We sell workshop compressors, and customers ask for a separate upright air receiver to stand between the compressor and the air line.
They want fewer motor starts, steadier air and less water in their tools.

1. Store at least 180 litres. The compressors deliver up to 1,000 litres of free air a minute and cut out at 10 bar. A failed pressure switch must not overload the tank.
2. Meet EN 286-1, with a water test at 1.5 times the rated pressure and no yielding.
3. Stand in a 600 mm square bay under 1,800 mm of headroom, fittings included, before pipes are joined.
4. Weigh no more than 65 kg empty. The fitter lifts it empty on one hook, up to 25 mm thick. It should hang within 10 degrees of upright.
5. Take the compressor's G3/4 pipe from left or right, 500 to 700 mm above the floor.
6. Feed a G3/4 air line on the right, 1,000 to 1,300 mm up, with a hand shut-off. The line may pull 250 N sideways.
7. Stand on uneven concrete, held by M10 anchors, and carry its own test water.
8. Let the user drain water daily without tools, through a G1/2 port with at least 60 mm below it for a hose fitting.
9. Allow for rust from wet air, and let a 30 mm inspection lamp in at both ends.
10. Show the pressure at the front, and carry a permanent rating plate with a 70 x 30 mm field for text.
11. We expect 3,000 a year, at a works cost of 170 euros or less with all fittings.
12. The maker is a sheet-metal and welding shop. It can't tap pipe threads above 1 inch, and there is money for only one large forming tool.

**Design reasoning**

**What the pressure and the handling ask for**

The compressor stops at 10 bar, so I rate the vessel at 11 bar and set the safety valve there. That keeps the valve shut in normal running. The water test is then 16.5 bar.

Three other loads matter. Full of test water, the vessel weighs about 58 + 203 = 261 kg, or 2,560 N. That is 853 N on each of three legs, and I size for 860. The hook lifts at most 65 kg, or 640 N; I size for 1,000 N to cover a jerk. The air line's 250 N acts about 1,170 mm above the floor.

**Choosing the girth**

A 400 mm body would need about 1,760 mm of height for 180 litres. It fits, but with only 40 mm to spare and a higher centre of gravity. A 500 mm body would spread the side fittings across 578 mm of the 600 mm bay. I take 450 mm outside diameter.

The shell is 1,123 mm long with a 444 mm bore, which holds 174 litres. Each head adds about 14.5, for 203 litres in all.

**Wall thickness, and the steel it eats**

Hoop stress in a 3 mm wall is 1.1 N/mm² x 223.5 / 3 = 82 MPa, and 123 MPa on test. At 2 mm the test would give 184 MPa, still below the 265 MPa yield of P265GH, a mild steel for pressure vessels. EN 286-1 also caps the working stress at 0.3 of the tensile strength, 123 MPa for this steel, and 2 mm reaches just that: 1.1 x 224 / 2 = 123. So 2 mm only just carries the pressure and the third is there to rust. A thicker wall would cost mass: the shell already weighs 37 kg.

Shell, heads and sockets are all of this grade, ordered with EN 286-1 certificates. Plain S235, which does for the legs and feet, would yield at 235 MPa, 30 lower.

The shell is one laser-cut sheet with its ports already in it, rolled and butt welded. The seam lies at the back, a quarter turn from the nearest port.

**Closing the ends with one tool**

Flat ends are simple to cut, but a clamped plate needs about 19 mm to stay near 113 MPa. Each would weigh 23 kg against 8 kg for a dished head, and the vessel would reach about 88 kg. I use dished heads with a 400 mm crown radius and an 80 mm knuckle. The 4 mm wall allows for thinning in the draw and for the legs. Crown stress is 1.1 x 398 / (2 x 4) = 55 MPa. The knuckle is higher, an estimated 123 MPa at 11 bar.

Only one large tool is affordable, so both ends use the same head, drawn in one stroke and pierced at the centre.

Nobody can weld inside once the second head is on. A plain butt joint would need a separate backing ring. Instead a roller steps the head's rim inward into a lip that enters the shell by about 13 mm. It locates the head and backs the girth weld. Play is 0.3 mm a side, and the lip's end turns inward to 1.6 mm, so it enters a slightly oval shell.

**Openings that drain, inspect and connect**

A G1 thread has a bore of about 30.3 mm, too tight for a 30 mm lamp. G1 1/4 leaves about 39 mm, so each head gets a G1 1/4 socket on its centre. A bought bush reduces it to G1/2: below for the drain valve, above for a second bush that takes the safety valve.

The shop can't tap that size, so these sockets are screw-cut on the lathe before welding. Their 6 mm wall resists distortion, and the taper bush grips at the mouth, away from the weld. The smaller sockets, three G3/4 and one G1/8 for the gauge, are turned and then tapped after welding. All four spigots in the shell, and both in the heads, end flush with the inside so that water runs past.

Low G3/4 ports sit left and right at 588 mm. One takes the compressor, the other keeps its plug. The outlet is on the right at 1,170 mm, with the gauge at the same height in front.

**Standing on bad concrete**

A skirt ring would hide the drain, and four legs rock. Three legs at 120 degrees always touch. Each is a 3 mm channel leaning 19 degrees, so that its axis points at the centre of the crown's sphere. A straight-cut top then meets the head within about 1 mm.

At 9,000 a year, legs and feet justify small stamping dies: a progressive die for the leg, a compound die for the foot. The 4 mm foot has its anchor hole 15 mm outside the leg's web, where a washer can sit.

**One hook, off centre**

The top centre belongs to the safety valve, so the lifting ring stands 60 mm off the axis. The hook bears about 750 mm above the centre of gravity, which gives a tilt of about 5 degrees.

The ring is 8 mm S355 rod. Bending under 1,000 N is 0.318 x 1,000 x 22 = 7,000 N mm; over 50 mm³ that is about 140 MPa. A 6 mm rod would see 330 MPa, almost its yield. A welded strap holds the ring down and carries the pull into the head.

**Bought fittings**

Ball valves, safety valve, 0 to 16 bar gauge, plugs and bushes are catalogue items with standard threads. This serves the cost aim and leaves the shop no valve work. The drain's lever ends 2 mm short of the valve's mouth when open, so it clears a hose fitting. No valve stands between the vessel and the safety valve.

**Order of assembly**

1. Roll the shell, weld its seam and round it again.
2. Weld the side and gauge sockets into the shell and tap them. Weld a crown socket into each head, outside and inside.
3. Push in both heads and lay the girth welds.
4. Weld on legs, feet, ring, strap and the data plate, its text already stamped.
5. Flush, test with water, dry, mask the threads and powder coat.
6. Screw in the fittings with sealant and test for leaks.

**Check against the brief**

- Capacity: met, 203 litres.
- Overpressure: to be tested. Choked air at 11 bar passes roughly 140 litres a minute through each mm², so 1,000 needs about 7 mm². The orifice has 78, but the vents restrict it, so the supplier's certified flow decides.
- EN 286-1 and the 16.5 bar test: to be tested. The shell's 123 MPa is well below yield; the knuckle's estimated 185 MPa is closer.
- Bay and headroom: met, 528 mm wide, 501 mm deep and 1,601 mm high.
- Empty mass: met, about 58 kg.
- Lifting: met. The tilt is about 5 degrees, and 29 mm is free above the strap for the hook. Full of water the ring would reach its yield, so it must only be lifted empty.
- Compressor ports: met, 588 mm on both sides.
- Air line and shut-off: position met, 1,170 mm. For the 250 N pull, the most loaded anchor sees (250 x 1,170 - 570 x 112) / 336 = about 680 N, which is light for M10. The thin wall round the socket is to be tested.
- Floor: met with anchors for the legs and feet: 860 N at the toe's edge bends the foot at the web to 860 x 29 / 139 = 180 MPa and the leg at the head to 860 x 108 / 3,500 = 27 MPa, both under 235. The head's wall under the legs is to be tested. Unbolted, the vessel tips at about 9 degrees, and a push of some 66 N at outlet height is enough. The fitting instructions, packed with every vessel, have the hook, or a strap to the wall, hold it until all three anchors are tight.
- Drain: met, 74 mm below the valve.
- Inspection: met, 39 mm openings at both ends.
- Rust: 1 mm allowance in the shell, to be tested over time. It is whole only if the sheet is nowhere under 3 mm, so the sheet must be ordered without minus tolerance, or thicker. For the heads no allowance is worked out yet, though water collects in the lower one: the knuckle, thinned by the draw and by rust, must be calculated to EN 286-1 before release. The weak spot is the gap behind the lower head's lip, which stays wet and could rust unseen until the vessel bursts. The user's instructions, in the same packet as the fitter's, have the shell's wall there measured from outside with ultrasound every year, and the vessel scrapped once it is down to 2 mm.
- Gauge: met, at the front.
- Rating plate: size met, as the 88 mm wide plate is at least 70 mm wide over 34 mm of its height. Print would vanish under the paint, so the text is stamped 0.4 mm deep, about four times the 0.1 mm of a powder coat. How well it reads is to be tested on the first coated plate.
- Cost: not costed. Steel, fittings and labour have to be priced at 3,000 a year and held against the 170 euros first. One head for both ends, stamped legs and feet, and catalogue fittings serve it.

design.py (build123d, millimetres) builds the pieces and their assembly, and ends with product, the parts list, where each made piece names the folder of its shop programs. Its other words: bodies: what moves as one, the first standing still; joins: how the copies of a body hold; joints: a tree, each at 0 in the pose drawn; holds_by: the pair that keeps a setting, or hand, or load; stops: copies that meet at the end of a range; order: each copy with the way it comes from, and how far; show: about six seconds of the product at work; stands: false if it is held, hung or bolted down; mounted: what a wall, door or bench holds; yearly: how many are made in a year; spec: the ratings, loads, sizes and flows of such a product; fills: oil, gas, sand, potting or vacuum in a vessel, not drawn.

FILE: design.py
"""Vertical compressed air receiver, 200 L, 11 bar."""
from collections import namedtuple
from math import acos, asin, cos, degrees, radians, sin, sqrt, tan

from build123d import *


UP = (Align.CENTER, Align.CENTER, Align.MIN)
DOWN = (Align.CENTER, Align.CENTER, Align.MAX)

STEEL = "mild steel S235"
RING_STEEL = "structural steel S355"
VESSEL_STEEL = "mild steel P265GH"  # ordered with EN 286-1 certificates

# Pipe threads by their major diameter: ports are parallel, ISO 228 G
PipeThread = namedtuple("PipeThread", "d pitch")
G1_8 = PipeThread(9.73, 0.907)
G3_8 = PipeThread(16.66, 1.337)
G1_2 = PipeThread(20.96, 1.814)
G3_4 = PipeThread(26.44, 1.814)
G1_1_4 = PipeThread(41.91, 2.309)
# Plugs, bushes and safety valve have taper threads, ISO 7-1 R, which wedge in the port with the hexagon clear of its seat
TAPER = 16
STAND_OFF = 2

# Vessel
WORKING_BAR = 11
RADIUS = 225
WALL = 3  # 2 for the pressure and 1 against rust
CLEARANCE = 134  # floor to the lower crown
SHELL_LENGTH = 1123
LOW_PORT_Z = 588
HIGH_PORT_Z = 1170
SPIGOT_PLAY = 0.6  # of each socket in its hole

# Torispherical head, drawn in a press; its stepped lip is rolled in afterwards and backs the girth weld
HEAD_WALL = 4  # thicker than the shell, since drawing thins it and the legs bear on it
CROWN_R = 400
KNUCKLE_R = 80
SKIRT = 10  # knuckle to the girth weld
STEP_R = 12  # in the middle of the wall
LIP, LIP_PLAY = 5, 0.3
LEAD_IN = 25  # degrees by which the lip's end turns inward, so that it enters an oval shell
STEP_ANGLE = degrees(acos(1 - (WALL + LIP_PLAY) / 2 / STEP_R))
# The shell's end stops on the step and leaves a groove for the weld
GROOVE = 2 * STEP_R * sin(radians(STEP_ANGLE)) - sqrt(LIP_PLAY * (2 * STEP_R - HEAD_WALL - LIP_PLAY))
KNUCKLE_ANGLE = degrees(asin((RADIUS - KNUCKLE_R) / (CROWN_R - KNUCKLE_R)))
DISH = CROWN_R - (CROWN_R - KNUCKLE_R) * cos(radians(KNUCKLE_ANGLE))
HEAD_HEIGHT = GROOVE + SKIRT + DISH
SHELL_Z = CLEARANCE + HEAD_HEIGHT
TOP_Z = SHELL_Z + SHELL_LENGTH + HEAD_HEIGHT

# Weld beads
CAP_WIDTH, CAP_HEIGHT = 13, 3  # girth welds
FILLET = 4  # round the sockets
TACK_R = 2.5  # at the data plate's sides

# Weld sockets; each spigot ends flush with the inside of its wall, so that water runs out
Socket = namedtuple("Socket", "d height spigot_d spigot thread")
SIDE_SOCKET = Socket(d=33, height=15, spigot_d=30, spigot=WALL, thread=G3_4)  # as wide as the seat of a G3/4 port
GAUGE_SOCKET = Socket(d=18, height=14, spigot_d=15, spigot=WALL, thread=G1_8)
CROWN_SOCKET = Socket(d=54, height=17, spigot_d=50, spigot=HEAD_WALL, thread=G1_1_4)  # also a sight hole
EDGE = 0.3
CROWN_HOLE = CROWN_SOCKET.spigot_d + SPIGOT_PLAY
# Round the shell from +x, height above the floor, socket
SHELL_PORTS = [(0, HIGH_PORT_Z, SIDE_SOCKET), (0, LOW_PORT_Z, SIDE_SOCKET), (180, LOW_PORT_Z, SIDE_SOCKET), (270, HIGH_PORT_Z, GAUGE_SOCKET)]

# Leg: a tapered channel
LEGS = 3
SHEET = 3
BEND_R = 3
LEG_WIDTH = 50
LEG_LEAN = 19  # its axis points at the centre of the crown
LEG_DEPTH = (28, 50)  # of the flanges, at the foot and at the head
CORNER_R = 2
LEG_REACH = (CLEARANCE + CROWN_R) * tan(radians(LEG_LEAN)) + LEG_WIDTH / 2 / cos(radians(LEG_LEAN))  # the web's outer face, at the floor

# Foot: a plate with a toe and two ears, measured from the vessel's axis
FOOT_T = 4
FOOT_WIDTH = 52
FOOT_HEEL = 177
FOOT_TOE = 238
TOE_R = 18
ANCHOR_D = 12  # for an M10 anchor
ANCHOR_REACH = 224
EAR_REACH = 197
EAR_SPAN = 76
EAR_WIDTH = 26

# Lifting ring, for the empty vessel, and its strap
RING_R = 22
RING_ROD = 8
RING_OFFSET = 60  # near the axis, so that the vessel hangs almost upright
RING_RISE = RING_R + RING_ROD / 2 / cos(asin(RING_OFFSET / CROWN_R))  # head to the ring's centre
STRAP_WIDTH = 22
STRAP_BEND_R = 5
STRAP_SLOPE = 24
STRAP_RISE = RING_RISE - sqrt((RING_R - RING_ROD / 2) ** 2 - (STRAP_WIDTH / 2) ** 2) - STRAP_BEND_R  # head to the centre of the strap's bend

# Data plate
PLATE_Z = 1319
PLATE_T = 2
PLATE_WIDTH = 88
PLATE_HEIGHT = 60
PLATE_BASE = 30
PLATE_SIDE = (26, 48)

# Bought hexagon fittings, heights from the mouth of their port
HEX_CHAMFER = 30
CROWN_BUSH_AF, CROWN_BUSH_HEAD = 46, 9
PLUG_AF, PLUG_HEAD = 24, 9
BUSH_AF, BUSH_HEAD = 22, 8
CROWN_BUSH_SHANK, PLUG_SHANK, BUSH_SHANK, BUSH_DEPTH = 17, 12, 11, 12.5

# Bought safety valve, heights from the mouth of its port
SAFETY_AF, SAFETY_HEX = 18, 8
SAFETY_D, SAFETY_BARREL, SAFETY_CAP = 17, 30, 35
SAFETY_SPINDLE, SAFETY_HEIGHT = 6, 42
SAFETY_ORIFICE, SAFETY_CHAMBER, SAFETY_VENT, SAFETY_LIFT = 10, 14, 6, 2.5
SAFETY_SHANK, SAFETY_SEAT, SAFETY_DISC_D, SAFETY_DISC = 8, 8, 12, 4

# Bought mini ball valves
Valve = namedtuple("Valve", "thread af length male female bore ball lever")
OUTLET = Valve(G3_4, af=30, length=39, male=13, female=17, bore=13.5, ball=19, lever=15)
DRAIN = Valve(G1_2, af=25, length=35, male=15, female=15, bore=10, ball=15, lever=22)  # its lever ends short of the mouth and clears a hose fitting
DRAIN_TURN = 60  # its lever faces the gap between the front and right legs
BALL_AT, VALVE_STEM = 11, 6
LEVER_HUB, LEVER_WIDTH = 11, 5
LEVER_LOW, LEVER_HIGH = 6.5, 10

# Bought gauge
GAUGE_D, GAUGE_DEPTH, GAUGE_NECK, GAUGE_FLATS = 39, 26, 8, 14
GAUGE_SHANK, GAUGE_TIP, GAUGE_TIP_D = 8, 2, 4
GAUGE_BAR, GAUGE_SWEEP = 16, 270
DIAL_Z = GAUGE_NECK + GAUGE_DEPTH - 5


def crown_drop(r):
    """How far the crown has fallen at r from the axis."""
    return CROWN_R - sqrt(CROWN_R**2 - r**2)


def port(angle, z, out=0):
    """A place on the shell, z pointing outward and y up."""
    return Rot(0, 0, angle) * Plane.YZ.location * Pos(0, z, RADIUS + out)


def barrel():
    """A solid length of the shell's outside, as it lies under such a place."""
    return Pos(0, 0, -RADIUS) * Cylinder(RADIUS, PLATE_HEIGHT, rotation=(90, 0, 0))


def make_shell():
    # The lengthwise butt weld lies at the back
    with BuildPart() as shell:
        with BuildSketch():
            Circle(RADIUS)
            Circle(RADIUS - WALL, mode=Mode.SUBTRACT)
        extrude(amount=SHELL_LENGTH)
        for angle, z, socket in SHELL_PORTS:
            with Locations(port(angle, z - SHELL_Z)):
                Cylinder((socket.spigot_d + SPIGOT_PLAY) / 2, 4 * WALL, mode=Mode.SUBTRACT)
    return shell.part


def make_head():
    """The dome points up and the shell's end lies at z = 0."""
    with BuildPart() as head:
        with BuildSketch(Plane.XZ):
            with BuildLine():
                CenterArc((0, HEAD_HEIGHT - CROWN_R), CROWN_R - HEAD_WALL / 2, 90 - KNUCKLE_ANGLE, KNUCKLE_ANGLE - 1)
                knuckle = CenterArc((RADIUS - KNUCKLE_R, HEAD_HEIGHT - DISH), KNUCKLE_R - HEAD_WALL / 2, 0, 90 - KNUCKLE_ANGLE)
                rim = PolarLine(knuckle @ 0, SKIRT, -90)
                for turn in (-STEP_ANGLE, STEP_ANGLE):
                    rim = JernArc(rim @ 1, rim % 1, STEP_R, turn)
                rim = PolarLine(rim @ 1, LIP, -90)
                JernArc(rim @ 1, rim % 1, STEP_R, -LEAD_IN)
            trace(line_width=HEAD_WALL)
        revolve()
        Cylinder(CROWN_HOLE / 2, 2 * HEAD_HEIGHT, align=UP, mode=Mode.SUBTRACT)
    return head.part


def make_socket(d, height, spigot_d, spigot, thread):
    """The shoulder that sits on the wall lies at z = 0."""
    with BuildPart() as socket:
        Cylinder(d / 2, height, align=UP)
        Cylinder(spigot_d / 2, spigot, align=DOWN)
        chamfer(socket.edges().sort_by(Axis.Z)[-1], EDGE)
        with Locations((0, 0, height)):
            CounterSinkHole(thread.d / 2, thread.d / 2 + EDGE, counter_sink_angle=90)
    return socket.part


def make_side_socket():
    return make_socket(*SIDE_SOCKET)  # ISO 228 G3/4 port


def make_gauge_socket():
    return make_socket(*GAUGE_SOCKET)  # ISO 228 G1/8 port


def make_crown_socket():
    return make_socket(*CROWN_SOCKET)  # ISO 228 G1 1/4 port


def make_girth_weld():
    """Fills the groove between the shell's end, at z = 0, and the head's step, and stands proud as a ring."""
    toe = (RADIUS, GROOVE - CAP_WIDTH)
    with BuildPart() as weld:
        with BuildSketch(Plane.XZ):
            with BuildLine():
                ThreePointArc(toe, (RADIUS + CAP_HEIGHT, GROOVE - CAP_WIDTH / 2), (RADIUS, GROOVE))
                step = JernArc((RADIUS, GROOVE), (0, -1), STEP_R + HEAD_WALL / 2, -STEP_ANGLE)
                TangentArc(step @ 1, (RADIUS - WALL, 0), tangent=step % 1)
                Polyline((RADIUS - WALL, 0), (RADIUS, 0), toe)
            make_face()
        revolve()
    return weld.part


def make_socket_weld(socket, wall):
    """A fillet between a socket and the solid wall that it stands on."""
    with BuildPart() as weld:
        Cone(socket.d / 2 + 2 * FILLET, socket.d / 2, 2 * FILLET)
        Hole(socket.d / 2)
        add(wall, mode=Mode.SUBTRACT)
    return weld.part


def make_side_weld():
    return make_socket_weld(SIDE_SOCKET, barrel())


def make_crown_weld():
    return make_socket_weld(CROWN_SOCKET, Pos(0, 0, crown_drop(CROWN_HOLE / 2) - CROWN_R) * Sphere(CROWN_R))


def make_plate_weld():
    """A short bead on the data plate's right edge; the origin is on the shell, level with that edge's middle."""
    parents = [barrel(), Pos(0, -sum(PLATE_SIDE) / 2) * make_data_plate()]
    with BuildPart() as weld:
        with Locations((PLATE_WIDTH / 2, 0, sqrt(RADIUS**2 - (PLATE_WIDTH / 2) ** 2) - RADIUS)):
            Cylinder(TACK_R, PLATE_SIDE[1] - PLATE_SIDE[0], rotation=(90, 0, 0))
        fillet(weld.edges().filter_by(GeomType.CIRCLE), PLATE_T)
        add(parents, mode=Mode.SUBTRACT)
    return weld.part


def make_hexagon(af, height):
    """A hexagon on z = 0, its top corners turned off."""
    with BuildPart() as hexagon:
        with BuildSketch():
            RegularPolygon(af / 2, 6, major_radius=False)
        extrude(amount=height)
        Cone(af / 2 + height / tan(radians(HEX_CHAMFER)), af / 2 - EDGE, height, align=UP, mode=Mode.INTERSECT)
    return hexagon.part


def make_fitting(af, head, thread, shank, bore=0, taper=True):
    """A hexagon over a male thread, in a port whose mouth lies at z = 0. A taper is driven one turn past its gauge plane, a parallel thread to its shoulder."""
    shoulder, slope = (STAND_OFF, 1 / TAPER) if taper else (0, 0)
    with BuildPart() as fitting:
        with BuildSketch(Plane.XZ):
            Polygon((0, -shank), *[((thread.d + slope * (z + thread.pitch)) / 2, z) for z in (-shank, shoulder)], (0, shoulder), align=None)
        revolve()
        chamfer(fitting.edges().group_by(Axis.Z)[0], round(0.7 * thread.pitch, 1))
        with Locations((0, 0, shoulder)):
            add(make_hexagon(af, head - shoulder))
        if bore:
            Hole(bore / 2)
    return fitting.part


def on_leg(up, depth):
    """(x, z) of a point so far up the leg's web and so far in from its outer face."""
    lean = radians(LEG_LEAN)
    return LEG_REACH - up * sin(lean) - depth * cos(lean), up * cos(lean) - depth * sin(lean)


def leg_side():
    """As (up, depth): where the web stands on the foot, then the corners of a flange from the bend's lower end round to the top edge."""
    lean = radians(LEG_LEAN)
    top = (CLEARANCE + CROWN_R) * cos(lean) + LEG_REACH * sin(lean) - CROWN_R + crown_drop(LEG_WIDTH / 2 - SHEET)
    sole = [(FOOT_T / cos(lean) + depth * tan(lean), depth) for depth in (SHEET, BEND_R + SHEET, LEG_DEPTH[0])]
    return [*sole, (top, LEG_DEPTH[1])]


def make_leg():
    """Points along +x from the vessel's axis, with the floor at z = 0."""
    web = Plane((LEG_REACH, 0, 0), x_dir=(0, 1, 0)).rotated((0, -LEG_LEAN, 0))
    toe, knee, heel, tip = leg_side()
    with BuildPart() as leg:
        with BuildSketch(web):
            RectangleRounded(LEG_WIDTH, 2 * LEG_DEPTH[1] + LEG_WIDTH, BEND_R + SHEET, align=(Align.CENTER, Align.MIN))
            offset(amount=-SHEET, mode=Mode.SUBTRACT)
        extrude(amount=tip[0])
        with BuildSketch(Plane.XZ) as flange:
            Polygon(*[on_leg(*corner) for corner in ((tip[0], -1), tip, heel, knee, (knee[0], -1))], align=None)
            fillet([flange.vertices().sort_by_distance((*on_leg(*corner), 0))[0] for corner in (heel, tip)], CORNER_R)
        extrude(amount=LEG_WIDTH, both=True, mode=Mode.INTERSECT)
        with BuildSketch(web.offset(toe[0])):  # between the bends the web runs on down to the foot
            Rectangle(LEG_WIDTH - 2 * (BEND_R + SHEET), SHEET, align=(Align.CENTER, Align.MIN))
        extrude(amount=knee[0] - toe[0])
    return leg.part


def make_foot():
    with BuildPart() as foot:
        with BuildSketch() as plan:
            with Locations((FOOT_HEEL, 0)):
                Rectangle(FOOT_TOE - FOOT_HEEL, FOOT_WIDTH, align=(Align.MIN, Align.CENTER))
            fillet(plan.vertices().group_by(Axis.X)[-1], TOE_R)
            fillet(plan.vertices().group_by(Axis.X)[0], CORNER_R)
            with Locations((EAR_REACH, 0)):
                SlotOverall(EAR_SPAN, EAR_WIDTH, rotation=90)
            roots = plan.vertices().filter_by_position(Axis.X, EAR_REACH - EAR_WIDTH / 2, EAR_REACH + EAR_WIDTH / 2)
            fillet(roots, 2 * CORNER_R)
            with Locations((ANCHOR_REACH, 0)):
                Circle(ANCHOR_D / 2, mode=Mode.SUBTRACT)
        extrude(amount=FOOT_T)
    return foot.part


def make_ring():
    with BuildPart() as ring:
        Torus(RING_R, RING_ROD / 2)  # butt welded under the strap
    return ring.part


def strap_legs():
    """The straight lengths from the strap's bend down to the crown: front, back."""
    along, across = Vector(1, 0).rotate(Axis.Z, -STRAP_SLOPE), Vector(0, 1).rotate(Axis.Z, -STRAP_SLOPE)
    centre = Vector(RING_OFFSET, CROWN_R - crown_drop(RING_OFFSET) + STRAP_RISE)
    rays = (centre + across * STRAP_BEND_R, along), (centre - along * STRAP_BEND_R, -across)
    return [-p.dot(way) - sqrt(p.dot(way) ** 2 - p.length**2 + CROWN_R**2) for p, way in rays]


def make_strap():
    """An angle that straddles the ring; the origin is the centre of its bend."""
    front, back = strap_legs()
    mid = STRAP_BEND_R + SHEET / 2
    with BuildPart() as strap:
        with BuildSketch(Plane.XZ):
            with BuildLine():
                FilletPolyline((front, mid), (-mid, mid), (-mid, -back), radius=mid)
            trace(line_width=SHEET)
        extrude(amount=STRAP_WIDTH / 2, both=True)
    return strap.part


def make_plate_outline(half=PLATE_WIDTH / 2):
    low, high = PLATE_SIDE
    with BuildSketch() as shield:
        with BuildLine():
            Polyline((-half, high), (-half, low), (-PLATE_BASE / 2, 0), (PLATE_BASE / 2, 0), (half, low), (half, high))
            ThreePointArc((half, high), (0, PLATE_HEIGHT), (-half, high))
        make_face()
    return shield.sketch


def make_data_plate():
    """Rolled to the shell: its back touches z = 0 along the y axis."""
    with BuildPart() as plate:
        with BuildSketch(Plane.XZ):
            with Locations((0, -RADIUS)):
                Circle(RADIUS + PLATE_T)
                Circle(RADIUS, mode=Mode.SUBTRACT)
        extrude(amount=-2 * PLATE_HEIGHT)
        extrude(make_plate_outline(), amount=PLATE_HEIGHT, both=True, mode=Mode.INTERSECT)
    return plate.part


def make_side_plug():
    return make_fitting(PLUG_AF, PLUG_HEAD, G3_4, PLUG_SHANK)


def make_crown_bush():
    return make_fitting(CROWN_BUSH_AF, CROWN_BUSH_HEAD, G1_1_4, CROWN_BUSH_SHANK, G1_2.d)


def make_bush():
    with BuildPart() as bush:
        add(make_fitting(BUSH_AF, BUSH_HEAD, G1_2, BUSH_SHANK, SAFETY_CHAMBER))
        with Locations((0, 0, BUSH_HEAD)):
            Hole(G3_8.d / 2, BUSH_DEPTH)
    return bush.part


def make_safety_body():
    with BuildPart() as body:
        add(make_fitting(SAFETY_AF, SAFETY_HEX, G3_8, SAFETY_SHANK))
        with Locations((0, 0, SAFETY_BARREL)):
            Cylinder(SAFETY_D / 2, SAFETY_BARREL - STAND_OFF, align=DOWN)
            Cone(SAFETY_DISC_D / 2 + 1, SAFETY_SPINDLE / 2 + 1, SAFETY_CAP - SAFETY_BARREL, align=UP)
        Hole(SAFETY_SPINDLE / 2 + 0.1)
        with Locations((0, 0, SAFETY_SEAT)):
            Cylinder(SAFETY_ORIFICE / 2, SAFETY_HEIGHT, align=DOWN, mode=Mode.SUBTRACT)
            Cylinder(SAFETY_CHAMBER / 2, SAFETY_DISC + SAFETY_LIFT, align=UP, mode=Mode.SUBTRACT)
        with Locations((0, 0, SAFETY_SEAT + SAFETY_VENT / 2 + EDGE)):
            Cylinder(SAFETY_VENT / 2, SAFETY_AF, rotation=(0, 90, 0), mode=Mode.SUBTRACT)
    return body.part


def make_safety_spindle():
    with BuildPart() as spindle:
        with Locations((0, 0, SAFETY_SEAT)):
            Cylinder(SAFETY_DISC_D / 2, SAFETY_DISC, align=UP)
            Cylinder(SAFETY_SPINDLE / 2, SAFETY_HEIGHT - SAFETY_SEAT, align=UP)
        chamfer(spindle.edges().sort_by(Axis.Z)[-1], 2 * EDGE)
    return spindle.part


def make_valve_body(valve):
    """The pipe runs along z, the male end below z = 0; the stem points along +y."""
    with BuildPart() as body:
        add(make_fitting(valve.af, valve.length, valve.thread, valve.male, valve.bore, taper=False))
        with Locations((0, 0, valve.length)):
            Hole(valve.thread.d / 2, valve.female)  # ISO 228 port
        with Locations((0, 0, BALL_AT)):
            Sphere(valve.ball / 2 + 0.1, mode=Mode.SUBTRACT)
            Cylinder(VALVE_STEM / 2 + 0.1, valve.af, rotation=(-90, 0, 0), align=UP, mode=Mode.SUBTRACT)
    return body.part


def make_valve_lever(valve):
    """Ball, stem and lever, drawn open; the origin is the ball's centre."""
    foot = valve.af / 2 + EDGE
    with BuildPart() as lever:
        with BuildSketch(Plane.XZ.offset(-foot)):
            Circle(LEVER_HUB / 2)
            with Locations((0, valve.lever - LEVER_WIDTH / 2)):
                Circle(LEVER_WIDTH / 2)
            make_hull()
        extrude(amount=-LEVER_HIGH)
        slope = Vector(0, LEVER_HUB / 2 + valve.lever, LEVER_LOW - LEVER_HIGH)
        split(bisect_by=Plane((0, foot + LEVER_LOW, -LEVER_HUB / 2), z_dir=slope), keep=Keep.BOTTOM)
        Cylinder(VALVE_STEM / 2, foot, rotation=(-90, 0, 0), align=UP)
        Sphere(valve.ball / 2)
        Hole(valve.bore / 2, valve.ball)
    return lever.part


def make_gauge_stem():
    with BuildPart() as stem:
        Box(GAUGE_FLATS, GAUGE_FLATS, GAUGE_NECK, align=UP)
        Cylinder(G1_8.d / 2, GAUGE_SHANK, align=DOWN)
        chamfer(stem.edges().group_by(Axis.Z)[0], G1_8.pitch / 2)
        Cylinder(GAUGE_TIP_D / 2, GAUGE_SHANK + GAUGE_TIP, align=DOWN)
        Cylinder(GAUGE_TIP_D / 4, GAUGE_SHANK + GAUGE_TIP, align=DOWN, mode=Mode.SUBTRACT)
    return stem.part


def make_gauge_case():
    face = GAUGE_NECK + GAUGE_DEPTH
    with BuildPart() as case:
        with Locations((0, 0, face)):
            Cylinder(GAUGE_D / 2 - 1, GAUGE_DEPTH, align=DOWN)
            fillet(case.edges().group_by(Axis.Z)[0], 2)
            Cylinder(GAUGE_D / 2, 6, align=DOWN)  # the ring that holds the clear window, which isn't drawn
            fillet(case.edges().group_by(Axis.Z)[-1], 0.9)
            Hole(GAUGE_D / 2 - 2.5, face - DIAL_Z)
            with GridLocations(GAUGE_D, 0, 2, 1):
                Box(3, 2, 3, mode=Mode.SUBTRACT)  # notches for the window's catches
    return case.part


def make_gauge_dial():
    with BuildPart() as dial:
        with BuildSketch(Plane.XY.offset(DIAL_Z)):
            Circle(GAUGE_D / 2 - 2.6)
            with PolarLocations(GAUGE_D / 2 - 5, GAUGE_BAR + 1, 90 - GAUGE_SWEEP / 2, GAUGE_SWEEP, endpoint=True):
                Rectangle(2.4, 0.5, mode=Mode.SUBTRACT)  # a tick at each bar, without the fine ones
        extrude(amount=0.5)
    return dial.part


def make_gauge_pointer():
    with BuildPart() as pointer:
        with BuildSketch(Plane.XY.offset(DIAL_Z + 0.7)):
            Circle(2)
            Polygon((-1, -6), (1, -6), (0.2, 14), (-0.2, 14), align=None, rotation=GAUGE_SWEEP / 2)
        extrude(amount=0.5)
    return pointer.part


# Places
top, bottom = Pos(0, 0, SHELL_Z + SHELL_LENGTH), Pos(0, 0, SHELL_Z) * Rot(180, 0, 0)
crown = Pos(0, 0, HEAD_HEIGHT - crown_drop(CROWN_HOLE / 2))
crown_mouth = crown * Pos(0, 0, CROWN_SOCKET.height)
bush_mouth = crown_mouth * Pos(0, 0, CROWN_BUSH_HEAD)
safety = top * bush_mouth * Pos(0, 0, BUSH_HEAD)
drain = bottom * bush_mouth * Rot(0, 0, -DRAIN_TURN)
outlet, *inlets, gauge = [port(angle, z, socket.height) for angle, z, socket in SHELL_PORTS]
ball = Pos(0, 0, BALL_AT)
stances = [Rot(0, 0, 270 + 360 / LEGS * i) for i in range(LEGS)]
ring_foot = Pos(0, -RING_OFFSET, TOP_Z - crown_drop(RING_OFFSET))

if __name__ == "__main__":
    head, side_socket, crown_socket, crown_bush = make_head(), make_side_socket(), make_crown_socket(), make_crown_bush()
    leg, foot, side_plug = make_leg(), make_foot(), make_side_plug()
    girth_weld, side_weld, crown_weld, plate_weld = make_girth_weld(), make_side_weld(), make_crown_weld(), make_plate_weld()
    assembly = Compound(children=[
        Pos(0, 0, SHELL_Z) * make_shell(),  # Shell-1
        *[end * head for end in (bottom, top)],  # Head
        *[port(angle, z) * side_socket for angle, z, _ in SHELL_PORTS[:3]],  # Side socket
        port(*SHELL_PORTS[3][:2]) * make_gauge_socket(),  # Gauge socket-1
        *[end * crown * crown_socket for end in (bottom, top)],  # Crown socket
        *[end * crown_mouth * crown_bush for end in (bottom, top)],  # Crown bush
        *[stance * leg for stance in stances],  # Leg
        *[stance * foot for stance in stances],  # Foot
        ring_foot * Pos(0, 0, RING_RISE) * Rot(90, 0, 0) * make_ring(),  # Lifting ring-1
        ring_foot * Pos(0, 0, STRAP_RISE) * Rot(0, 0, 270) * Rot(0, STRAP_SLOPE, 0) * make_strap(),  # Ring strap-1
        port(270, PLATE_Z) * make_data_plate(),  # Data plate-1
        *[end * girth_weld for end in (bottom, top)],  # Girth weld
        *[port(angle, z) * side_weld for angle, z, _ in SHELL_PORTS[:3]],  # Side weld
        *[end * crown * crown_weld for end in (bottom, top)],  # Crown weld
        *[port(270, PLATE_Z + sum(PLATE_SIDE) / 2) * Rot(0, 0, side) * plate_weld for side in (0, 180)],  # Plate weld
        *[inlet * side_plug for inlet in inlets],  # Side plug
        top * bush_mouth * make_bush(),  # Reducing bush-1
        safety * make_safety_body(),  # Safety valve body-1
        safety * make_safety_spindle(),  # Safety valve spindle-1
        outlet * make_valve_body(OUTLET),  # Outlet valve body-1
        outlet * ball * make_valve_lever(OUTLET),  # Outlet valve lever-1
        drain * make_valve_body(DRAIN),  # Drain valve body-1
        drain * ball * Rot(0, -90, 0) * make_valve_lever(DRAIN),  # Drain valve lever-1
        gauge * make_gauge_stem(),  # Gauge stem-1
        gauge * make_gauge_case(),  # Gauge case-1
        gauge * make_gauge_dial(),  # Gauge dial-1
        gauge * make_gauge_pointer(),  # Gauge pointer-1
    ])


def at(place, x=0, y=0, z=0):
    return list((place * Pos(x, y, z)).position)


def thread(size, start, end, male=False):
    return {"male": male, "d": size.d, "pitch": size.pitch, "from": [0, 0, start], "to": [0, 0, end]}


def taper_thread(size, shank):
    return {**thread(size, 0, -shank, True), "taper": f"1:{TAPER}"}


def painted(folder, material=STEEL, **more):
    return {"folder": folder, "material": material, "finish": PAINT, **more}


def bought(name, material, finish, grams, *threads):
    return {"bought": name, "material": material, "finish": finish, "grams": grams, **({"threads": threads} if threads else {})}


def socket_thread(socket):
    return [thread(socket.thread, socket.height, -socket.spigot)]


def valve_threads(valve):
    return thread(valve.thread, 0, -valve.male, True), thread(valve.thread, valve.length, valve.length - valve.female)


def put(*copies, way, travel=40):
    return {"put": list(copies), "from": way, "travel": travel}


def lay(seam, *numbers):
    return {"put": [f"{seam}-{n}" for n in numbers], "in_place": "poured"}  # as molten filler, by the torch


PAINT = "#0f7cc4 paint"
ARC_WIRE, MAG_WIRE = "submerged arc welding wire ISO 14171 S2, as laid", "MAG welding wire ISO 14341 G3Si1, as laid"
SAFETY_VALVE = "safety valve R3/8, spring loaded, set and sealed at 11 bar, orifice 10"
OUTLET_VALVE = "mini ball valve G3/4, male to female, lever, PTFE seats, 16 bar"
DRAIN_VALVE = "mini ball valve G1/2, male to female, lever, PTFE seats, 16 bar"
GAUGE = "back-entry pressure gauge 40, 0 to 16 bar, G1/8"
ABOVE, BELOW, LEFT, RIGHT, FRONT, BACK = [0, 0, 1], [0, 0, -1], [-1, 0, 0], [1, 0, 0], [0, -1, 0], [0, 1, 0]
PER_BAR = GAUGE_SWEEP / GAUGE_BAR

product = {
    "name": "Vertical compressed air receiver, 200 L, 11 bar",
    "yearly": 3000,
    "pieces": {
        "Shell": painted("shell", VESSEL_STEEL),
        "Head": painted("head", VESSEL_STEEL),
        "Side socket": painted("side_socket", VESSEL_STEEL, threads=socket_thread(SIDE_SOCKET)),
        "Gauge socket": painted("gauge_socket", VESSEL_STEEL, threads=socket_thread(GAUGE_SOCKET)),
        "Crown socket": painted("crown_socket", VESSEL_STEEL, threads=socket_thread(CROWN_SOCKET)),
        "Leg": painted("leg"),
        "Foot": painted("foot"),
        "Lifting ring": painted("lifting_ring", RING_STEEL),
        "Ring strap": painted("ring_strap"),
        "Data plate": painted("data_plate"),  # its stamped text isn't drawn
        # The filler metal of the raised seams: bought wire that is melted in place, and coated with the vessel
        "Girth weld": bought(ARC_WIRE, STEEL, PAINT, 425),
        "Side weld": bought(MAG_WIRE, STEEL, PAINT, 8),
        "Crown weld": bought(MAG_WIRE, STEEL, PAINT, 13),
        "Plate weld": bought(MAG_WIRE, STEEL, PAINT, 1),
        # Every pipe thread is made up with anaerobic sealant, which isn't drawn
        "Crown bush": bought("reducing bush R1 1/4 taper male to G1/2 female, painted", STEEL, PAINT, 220,
                             taper_thread(G1_1_4, CROWN_BUSH_SHANK), thread(G1_2, CROWN_BUSH_HEAD, -CROWN_BUSH_SHANK)),
        "Side plug": bought("hexagon head pipe plug R3/4, taper thread, zinc plated", STEEL, "zinc steel", 85, taper_thread(G3_4, PLUG_SHANK)),
        "Reducing bush": bought("reducing bush R1/2 taper male to G3/8 female, zinc plated", STEEL, "zinc steel", 24,
                                taper_thread(G1_2, BUSH_SHANK), thread(G3_8, BUSH_HEAD, BUSH_HEAD - BUSH_DEPTH)),
        # A lever is ball, stem and plastic handle in one; the valves' seats, seals and spring aren't drawn
        "Safety valve body": bought(SAFETY_VALVE, "brass", "brass", 50, taper_thread(G3_8, SAFETY_SHANK)),
        "Safety valve spindle": bought(SAFETY_VALVE, "brass", "brass", 10),
        "Outlet valve body": bought(OUTLET_VALVE, "brass", "chrome", 150, *valve_threads(OUTLET)),
        "Outlet valve lever": bought(OUTLET_VALVE, "brass", "black plastic", 20),
        "Drain valve body": bought(DRAIN_VALVE, "brass", "chrome", 95, *valve_threads(DRAIN)),
        "Drain valve lever": bought(DRAIN_VALVE, "brass", "black plastic", 12),
        "Gauge stem": bought(GAUGE, "brass", "brass", 23, thread(G1_8, 0, -GAUGE_SHANK, True)),
        "Gauge case": bought(GAUGE, STEEL, "white paint", 47),
        "Gauge dial": bought(GAUGE, "aluminium", "#fbf0d8 paint", 1.5),
        "Gauge pointer": bought(GAUGE, "aluminium", "black paint", 0.15),
    },
    "bodies": {
        "vessel": ["Shell-1"],
        "outlet lever": ["Outlet valve lever-1"],
        "drain lever": ["Drain valve lever-1"],
        "spindle": ["Safety valve spindle-1"],
        "pointer": ["Gauge pointer-1"],
    },
    "joins": [
        # Submerged arc girth welds; the butt welds that close the shell and the ring lie within one piece and can't be listed
        *[[f"{piece}-{i}", "Shell-1", "weld"] for piece in ("Head", "Girth weld") for i in (1, 2)],
        # MAG fillet welds, all round at the sockets; a run from inside seals the gap round each crown socket's spigot
        *[[f"{piece}-{i}", "Shell-1", "weld"] for piece in ("Side socket", "Side weld") for i in (1, 2, 3)],
        *[[f"{piece}-{i}", f"Head-{i}", "weld"] for piece in ("Crown socket", "Crown weld") for i in (1, 2)],
        *[["Data plate-1", copy, "weld"] for copy in ("Shell-1", "Plate weld-1", "Plate weld-2")],
        # The beads of the inside runs and of the other fillet welds aren't drawn
        *[[f"Leg-{i + 1}", "Head-1", "weld"] for i in range(LEGS)],
        *[[f"Foot-{i + 1}", f"Leg-{i + 1}", "weld"] for i in range(LEGS)],
        ["Gauge socket-1", "Shell-1", "weld"],
        ["Lifting ring-1", "Head-2", "weld"],  # at the ring's butt
        ["Ring strap-1", "Head-2", "weld"],
        ["Ring strap-1", "Lifting ring-1", "weld"],
    ],
    "joints": [
        # The friction of its seats holds each ball, and it shuts clockwise
        {"name": "outlet", "type": "hinge", "on": "vessel", "moves": "outlet lever", "at": at(outlet * ball), "axis": BELOW, "range": [0, 90],
         "holds_by": ["Outlet valve lever-1", "Outlet valve body-1"]},
        {"name": "drain", "type": "hinge", "on": "vessel", "moves": "drain lever", "at": at(drain * ball), "axis": list(Plane(drain).y_dir), "range": [0, 90],
         "holds_by": ["Drain valve lever-1", "Drain valve body-1"]},
        # Air lifts the spindle and turns the pointer; the valve's spring and the gauge's tube bring them back
        {"name": "relief", "type": "slide", "on": "vessel", "moves": "spindle", "at": at(safety), "axis": ABOVE, "range": [0, SAFETY_LIFT], "holds_by": "load"},
        {"name": "pressure", "type": "hinge", "on": "vessel", "moves": "pointer", "at": at(gauge, z=DIAL_Z), "axis": BACK, "range": [0, GAUGE_SWEEP], "holds_by": "load"},
    ],
    "stops": [{"joint": "relief", "at": end, "between": ["Safety valve spindle-1", "Safety valve body-1"]} for end in (0, SAFETY_LIFT)],
    "order": [
        {"put": ["Shell-1"]},
        put("Side socket-1", "Side socket-2", way=RIGHT),
        put("Side socket-3", way=LEFT),
        lay("Side weld", 1, 2, 3),
        put("Gauge socket-1", way=FRONT),
        {"group": "lower end", "steps": [{"put": ["Head-1"]}, put("Crown socket-1", way=BELOW), lay("Crown weld", 1)]},
        put("@lower end", way=BELOW),
        {"group": "upper end", "steps": [{"put": ["Head-2"]}, put("Crown socket-2", way=ABOVE), lay("Crown weld", 2)]},
        put("@upper end", way=ABOVE),
        lay("Girth weld", 1, 2),
        put(*[f"Leg-{i + 1}" for i in range(LEGS)], way=BELOW, travel=60),
        put(*[f"Foot-{i + 1}" for i in range(LEGS)], way=BELOW),
        put("Lifting ring-1", way=ABOVE),
        {"put": ["Ring strap-1"], "path": [[0, 0, RING_R], [0, -60, 0]]},
        put("Data plate-1", way=FRONT),
        lay("Plate weld", 1, 2),
        # The weldment is flushed, tested with water at 16.5 bar and coated here; all that follows is screwed in, not pushed
        put("Crown bush-1", way=BELOW),
        put("Crown bush-2", way=ABOVE),
        put("Drain valve body-1", "Drain valve lever-1", way=BELOW),
        put("Side plug-1", way=RIGHT),
        put("Side plug-2", way=LEFT),
        put("Outlet valve body-1", "Outlet valve lever-1", way=RIGHT),
        put("Gauge stem-1", "Gauge case-1", "Gauge dial-1", "Gauge pointer-1", way=FRONT),
        put("Reducing bush-1", way=ABOVE),
        put("Safety valve body-1", "Safety valve spindle-1", way=ABOVE),
    ],
    "show": [
        {"move": {"outlet": 90}, "seconds": 0.8},
        {"move": {"pressure": WORKING_BAR * PER_BAR}, "seconds": 1.6},
        {"move": {"relief": SAFETY_LIFT}, "seconds": 0.3},
        {"move": {"relief": 0, "pressure": 10.3 * PER_BAR}, "seconds": 0.5},
        {"move": {"drain": 90}, "seconds": 0.5},
        {"move": {"drain": 0, "pressure": 10 * PER_BAR}, "seconds": 0.5},
        {"move": {"outlet": 0}, "seconds": 0.8},
        {"move": {"pressure": 0}, "seconds": 1.2},
    ],
    # It is bolted to the floor by an M10 anchor through each toe; unbolted it stands, but tips at 9 degrees; the anchors aren't drawn
    "stands": False,
    "mounted": [f"Foot-{i + 1}" for i in range(LEGS)],
    "fills": [{"in": "Shell-1", "of": "compressed air", "litres": 200}],
    "spec": {
        "size": [None, None, 1601],
        "grams": 58000,
        "loads": [*[{"in": copy, "bar": WORKING_BAR} for copy in ("Shell-1", "Head-1", "Head-2")],
                  {"on": "Lifting ring-1", "newtons": 1000, "way": ABOVE},
                  {"on": "Outlet valve body-1", "newtons": 250, "way": BACK}],
        "mates": [["Side socket-2", "G3/4 port"], ["Side socket-3", "G3/4 port"], ["Outlet valve body-1", "G3/4 port"], ["Drain valve body-1", "G1/2 port"]],
        "flows": [
            {"of": "air", "bar": WORKING_BAR, "in": at(inlets[1], z=-SIDE_SOCKET.height), "out": at(outlet, z=OUTLET.length - 2),
             "open": {"outlet": 0}, "shut": {"outlet": 90}, "bore": 13},
            {"of": "water", "bar": WORKING_BAR, "in": at(bottom * crown, z=-CROWN_SOCKET.spigot), "out": at(drain, z=DRAIN.length - 2),
             "open": {"outlet": 90, "drain": 90}, "shut": {"outlet": 90, "drain": 0}, "bore": 10},
        ],
    },
}
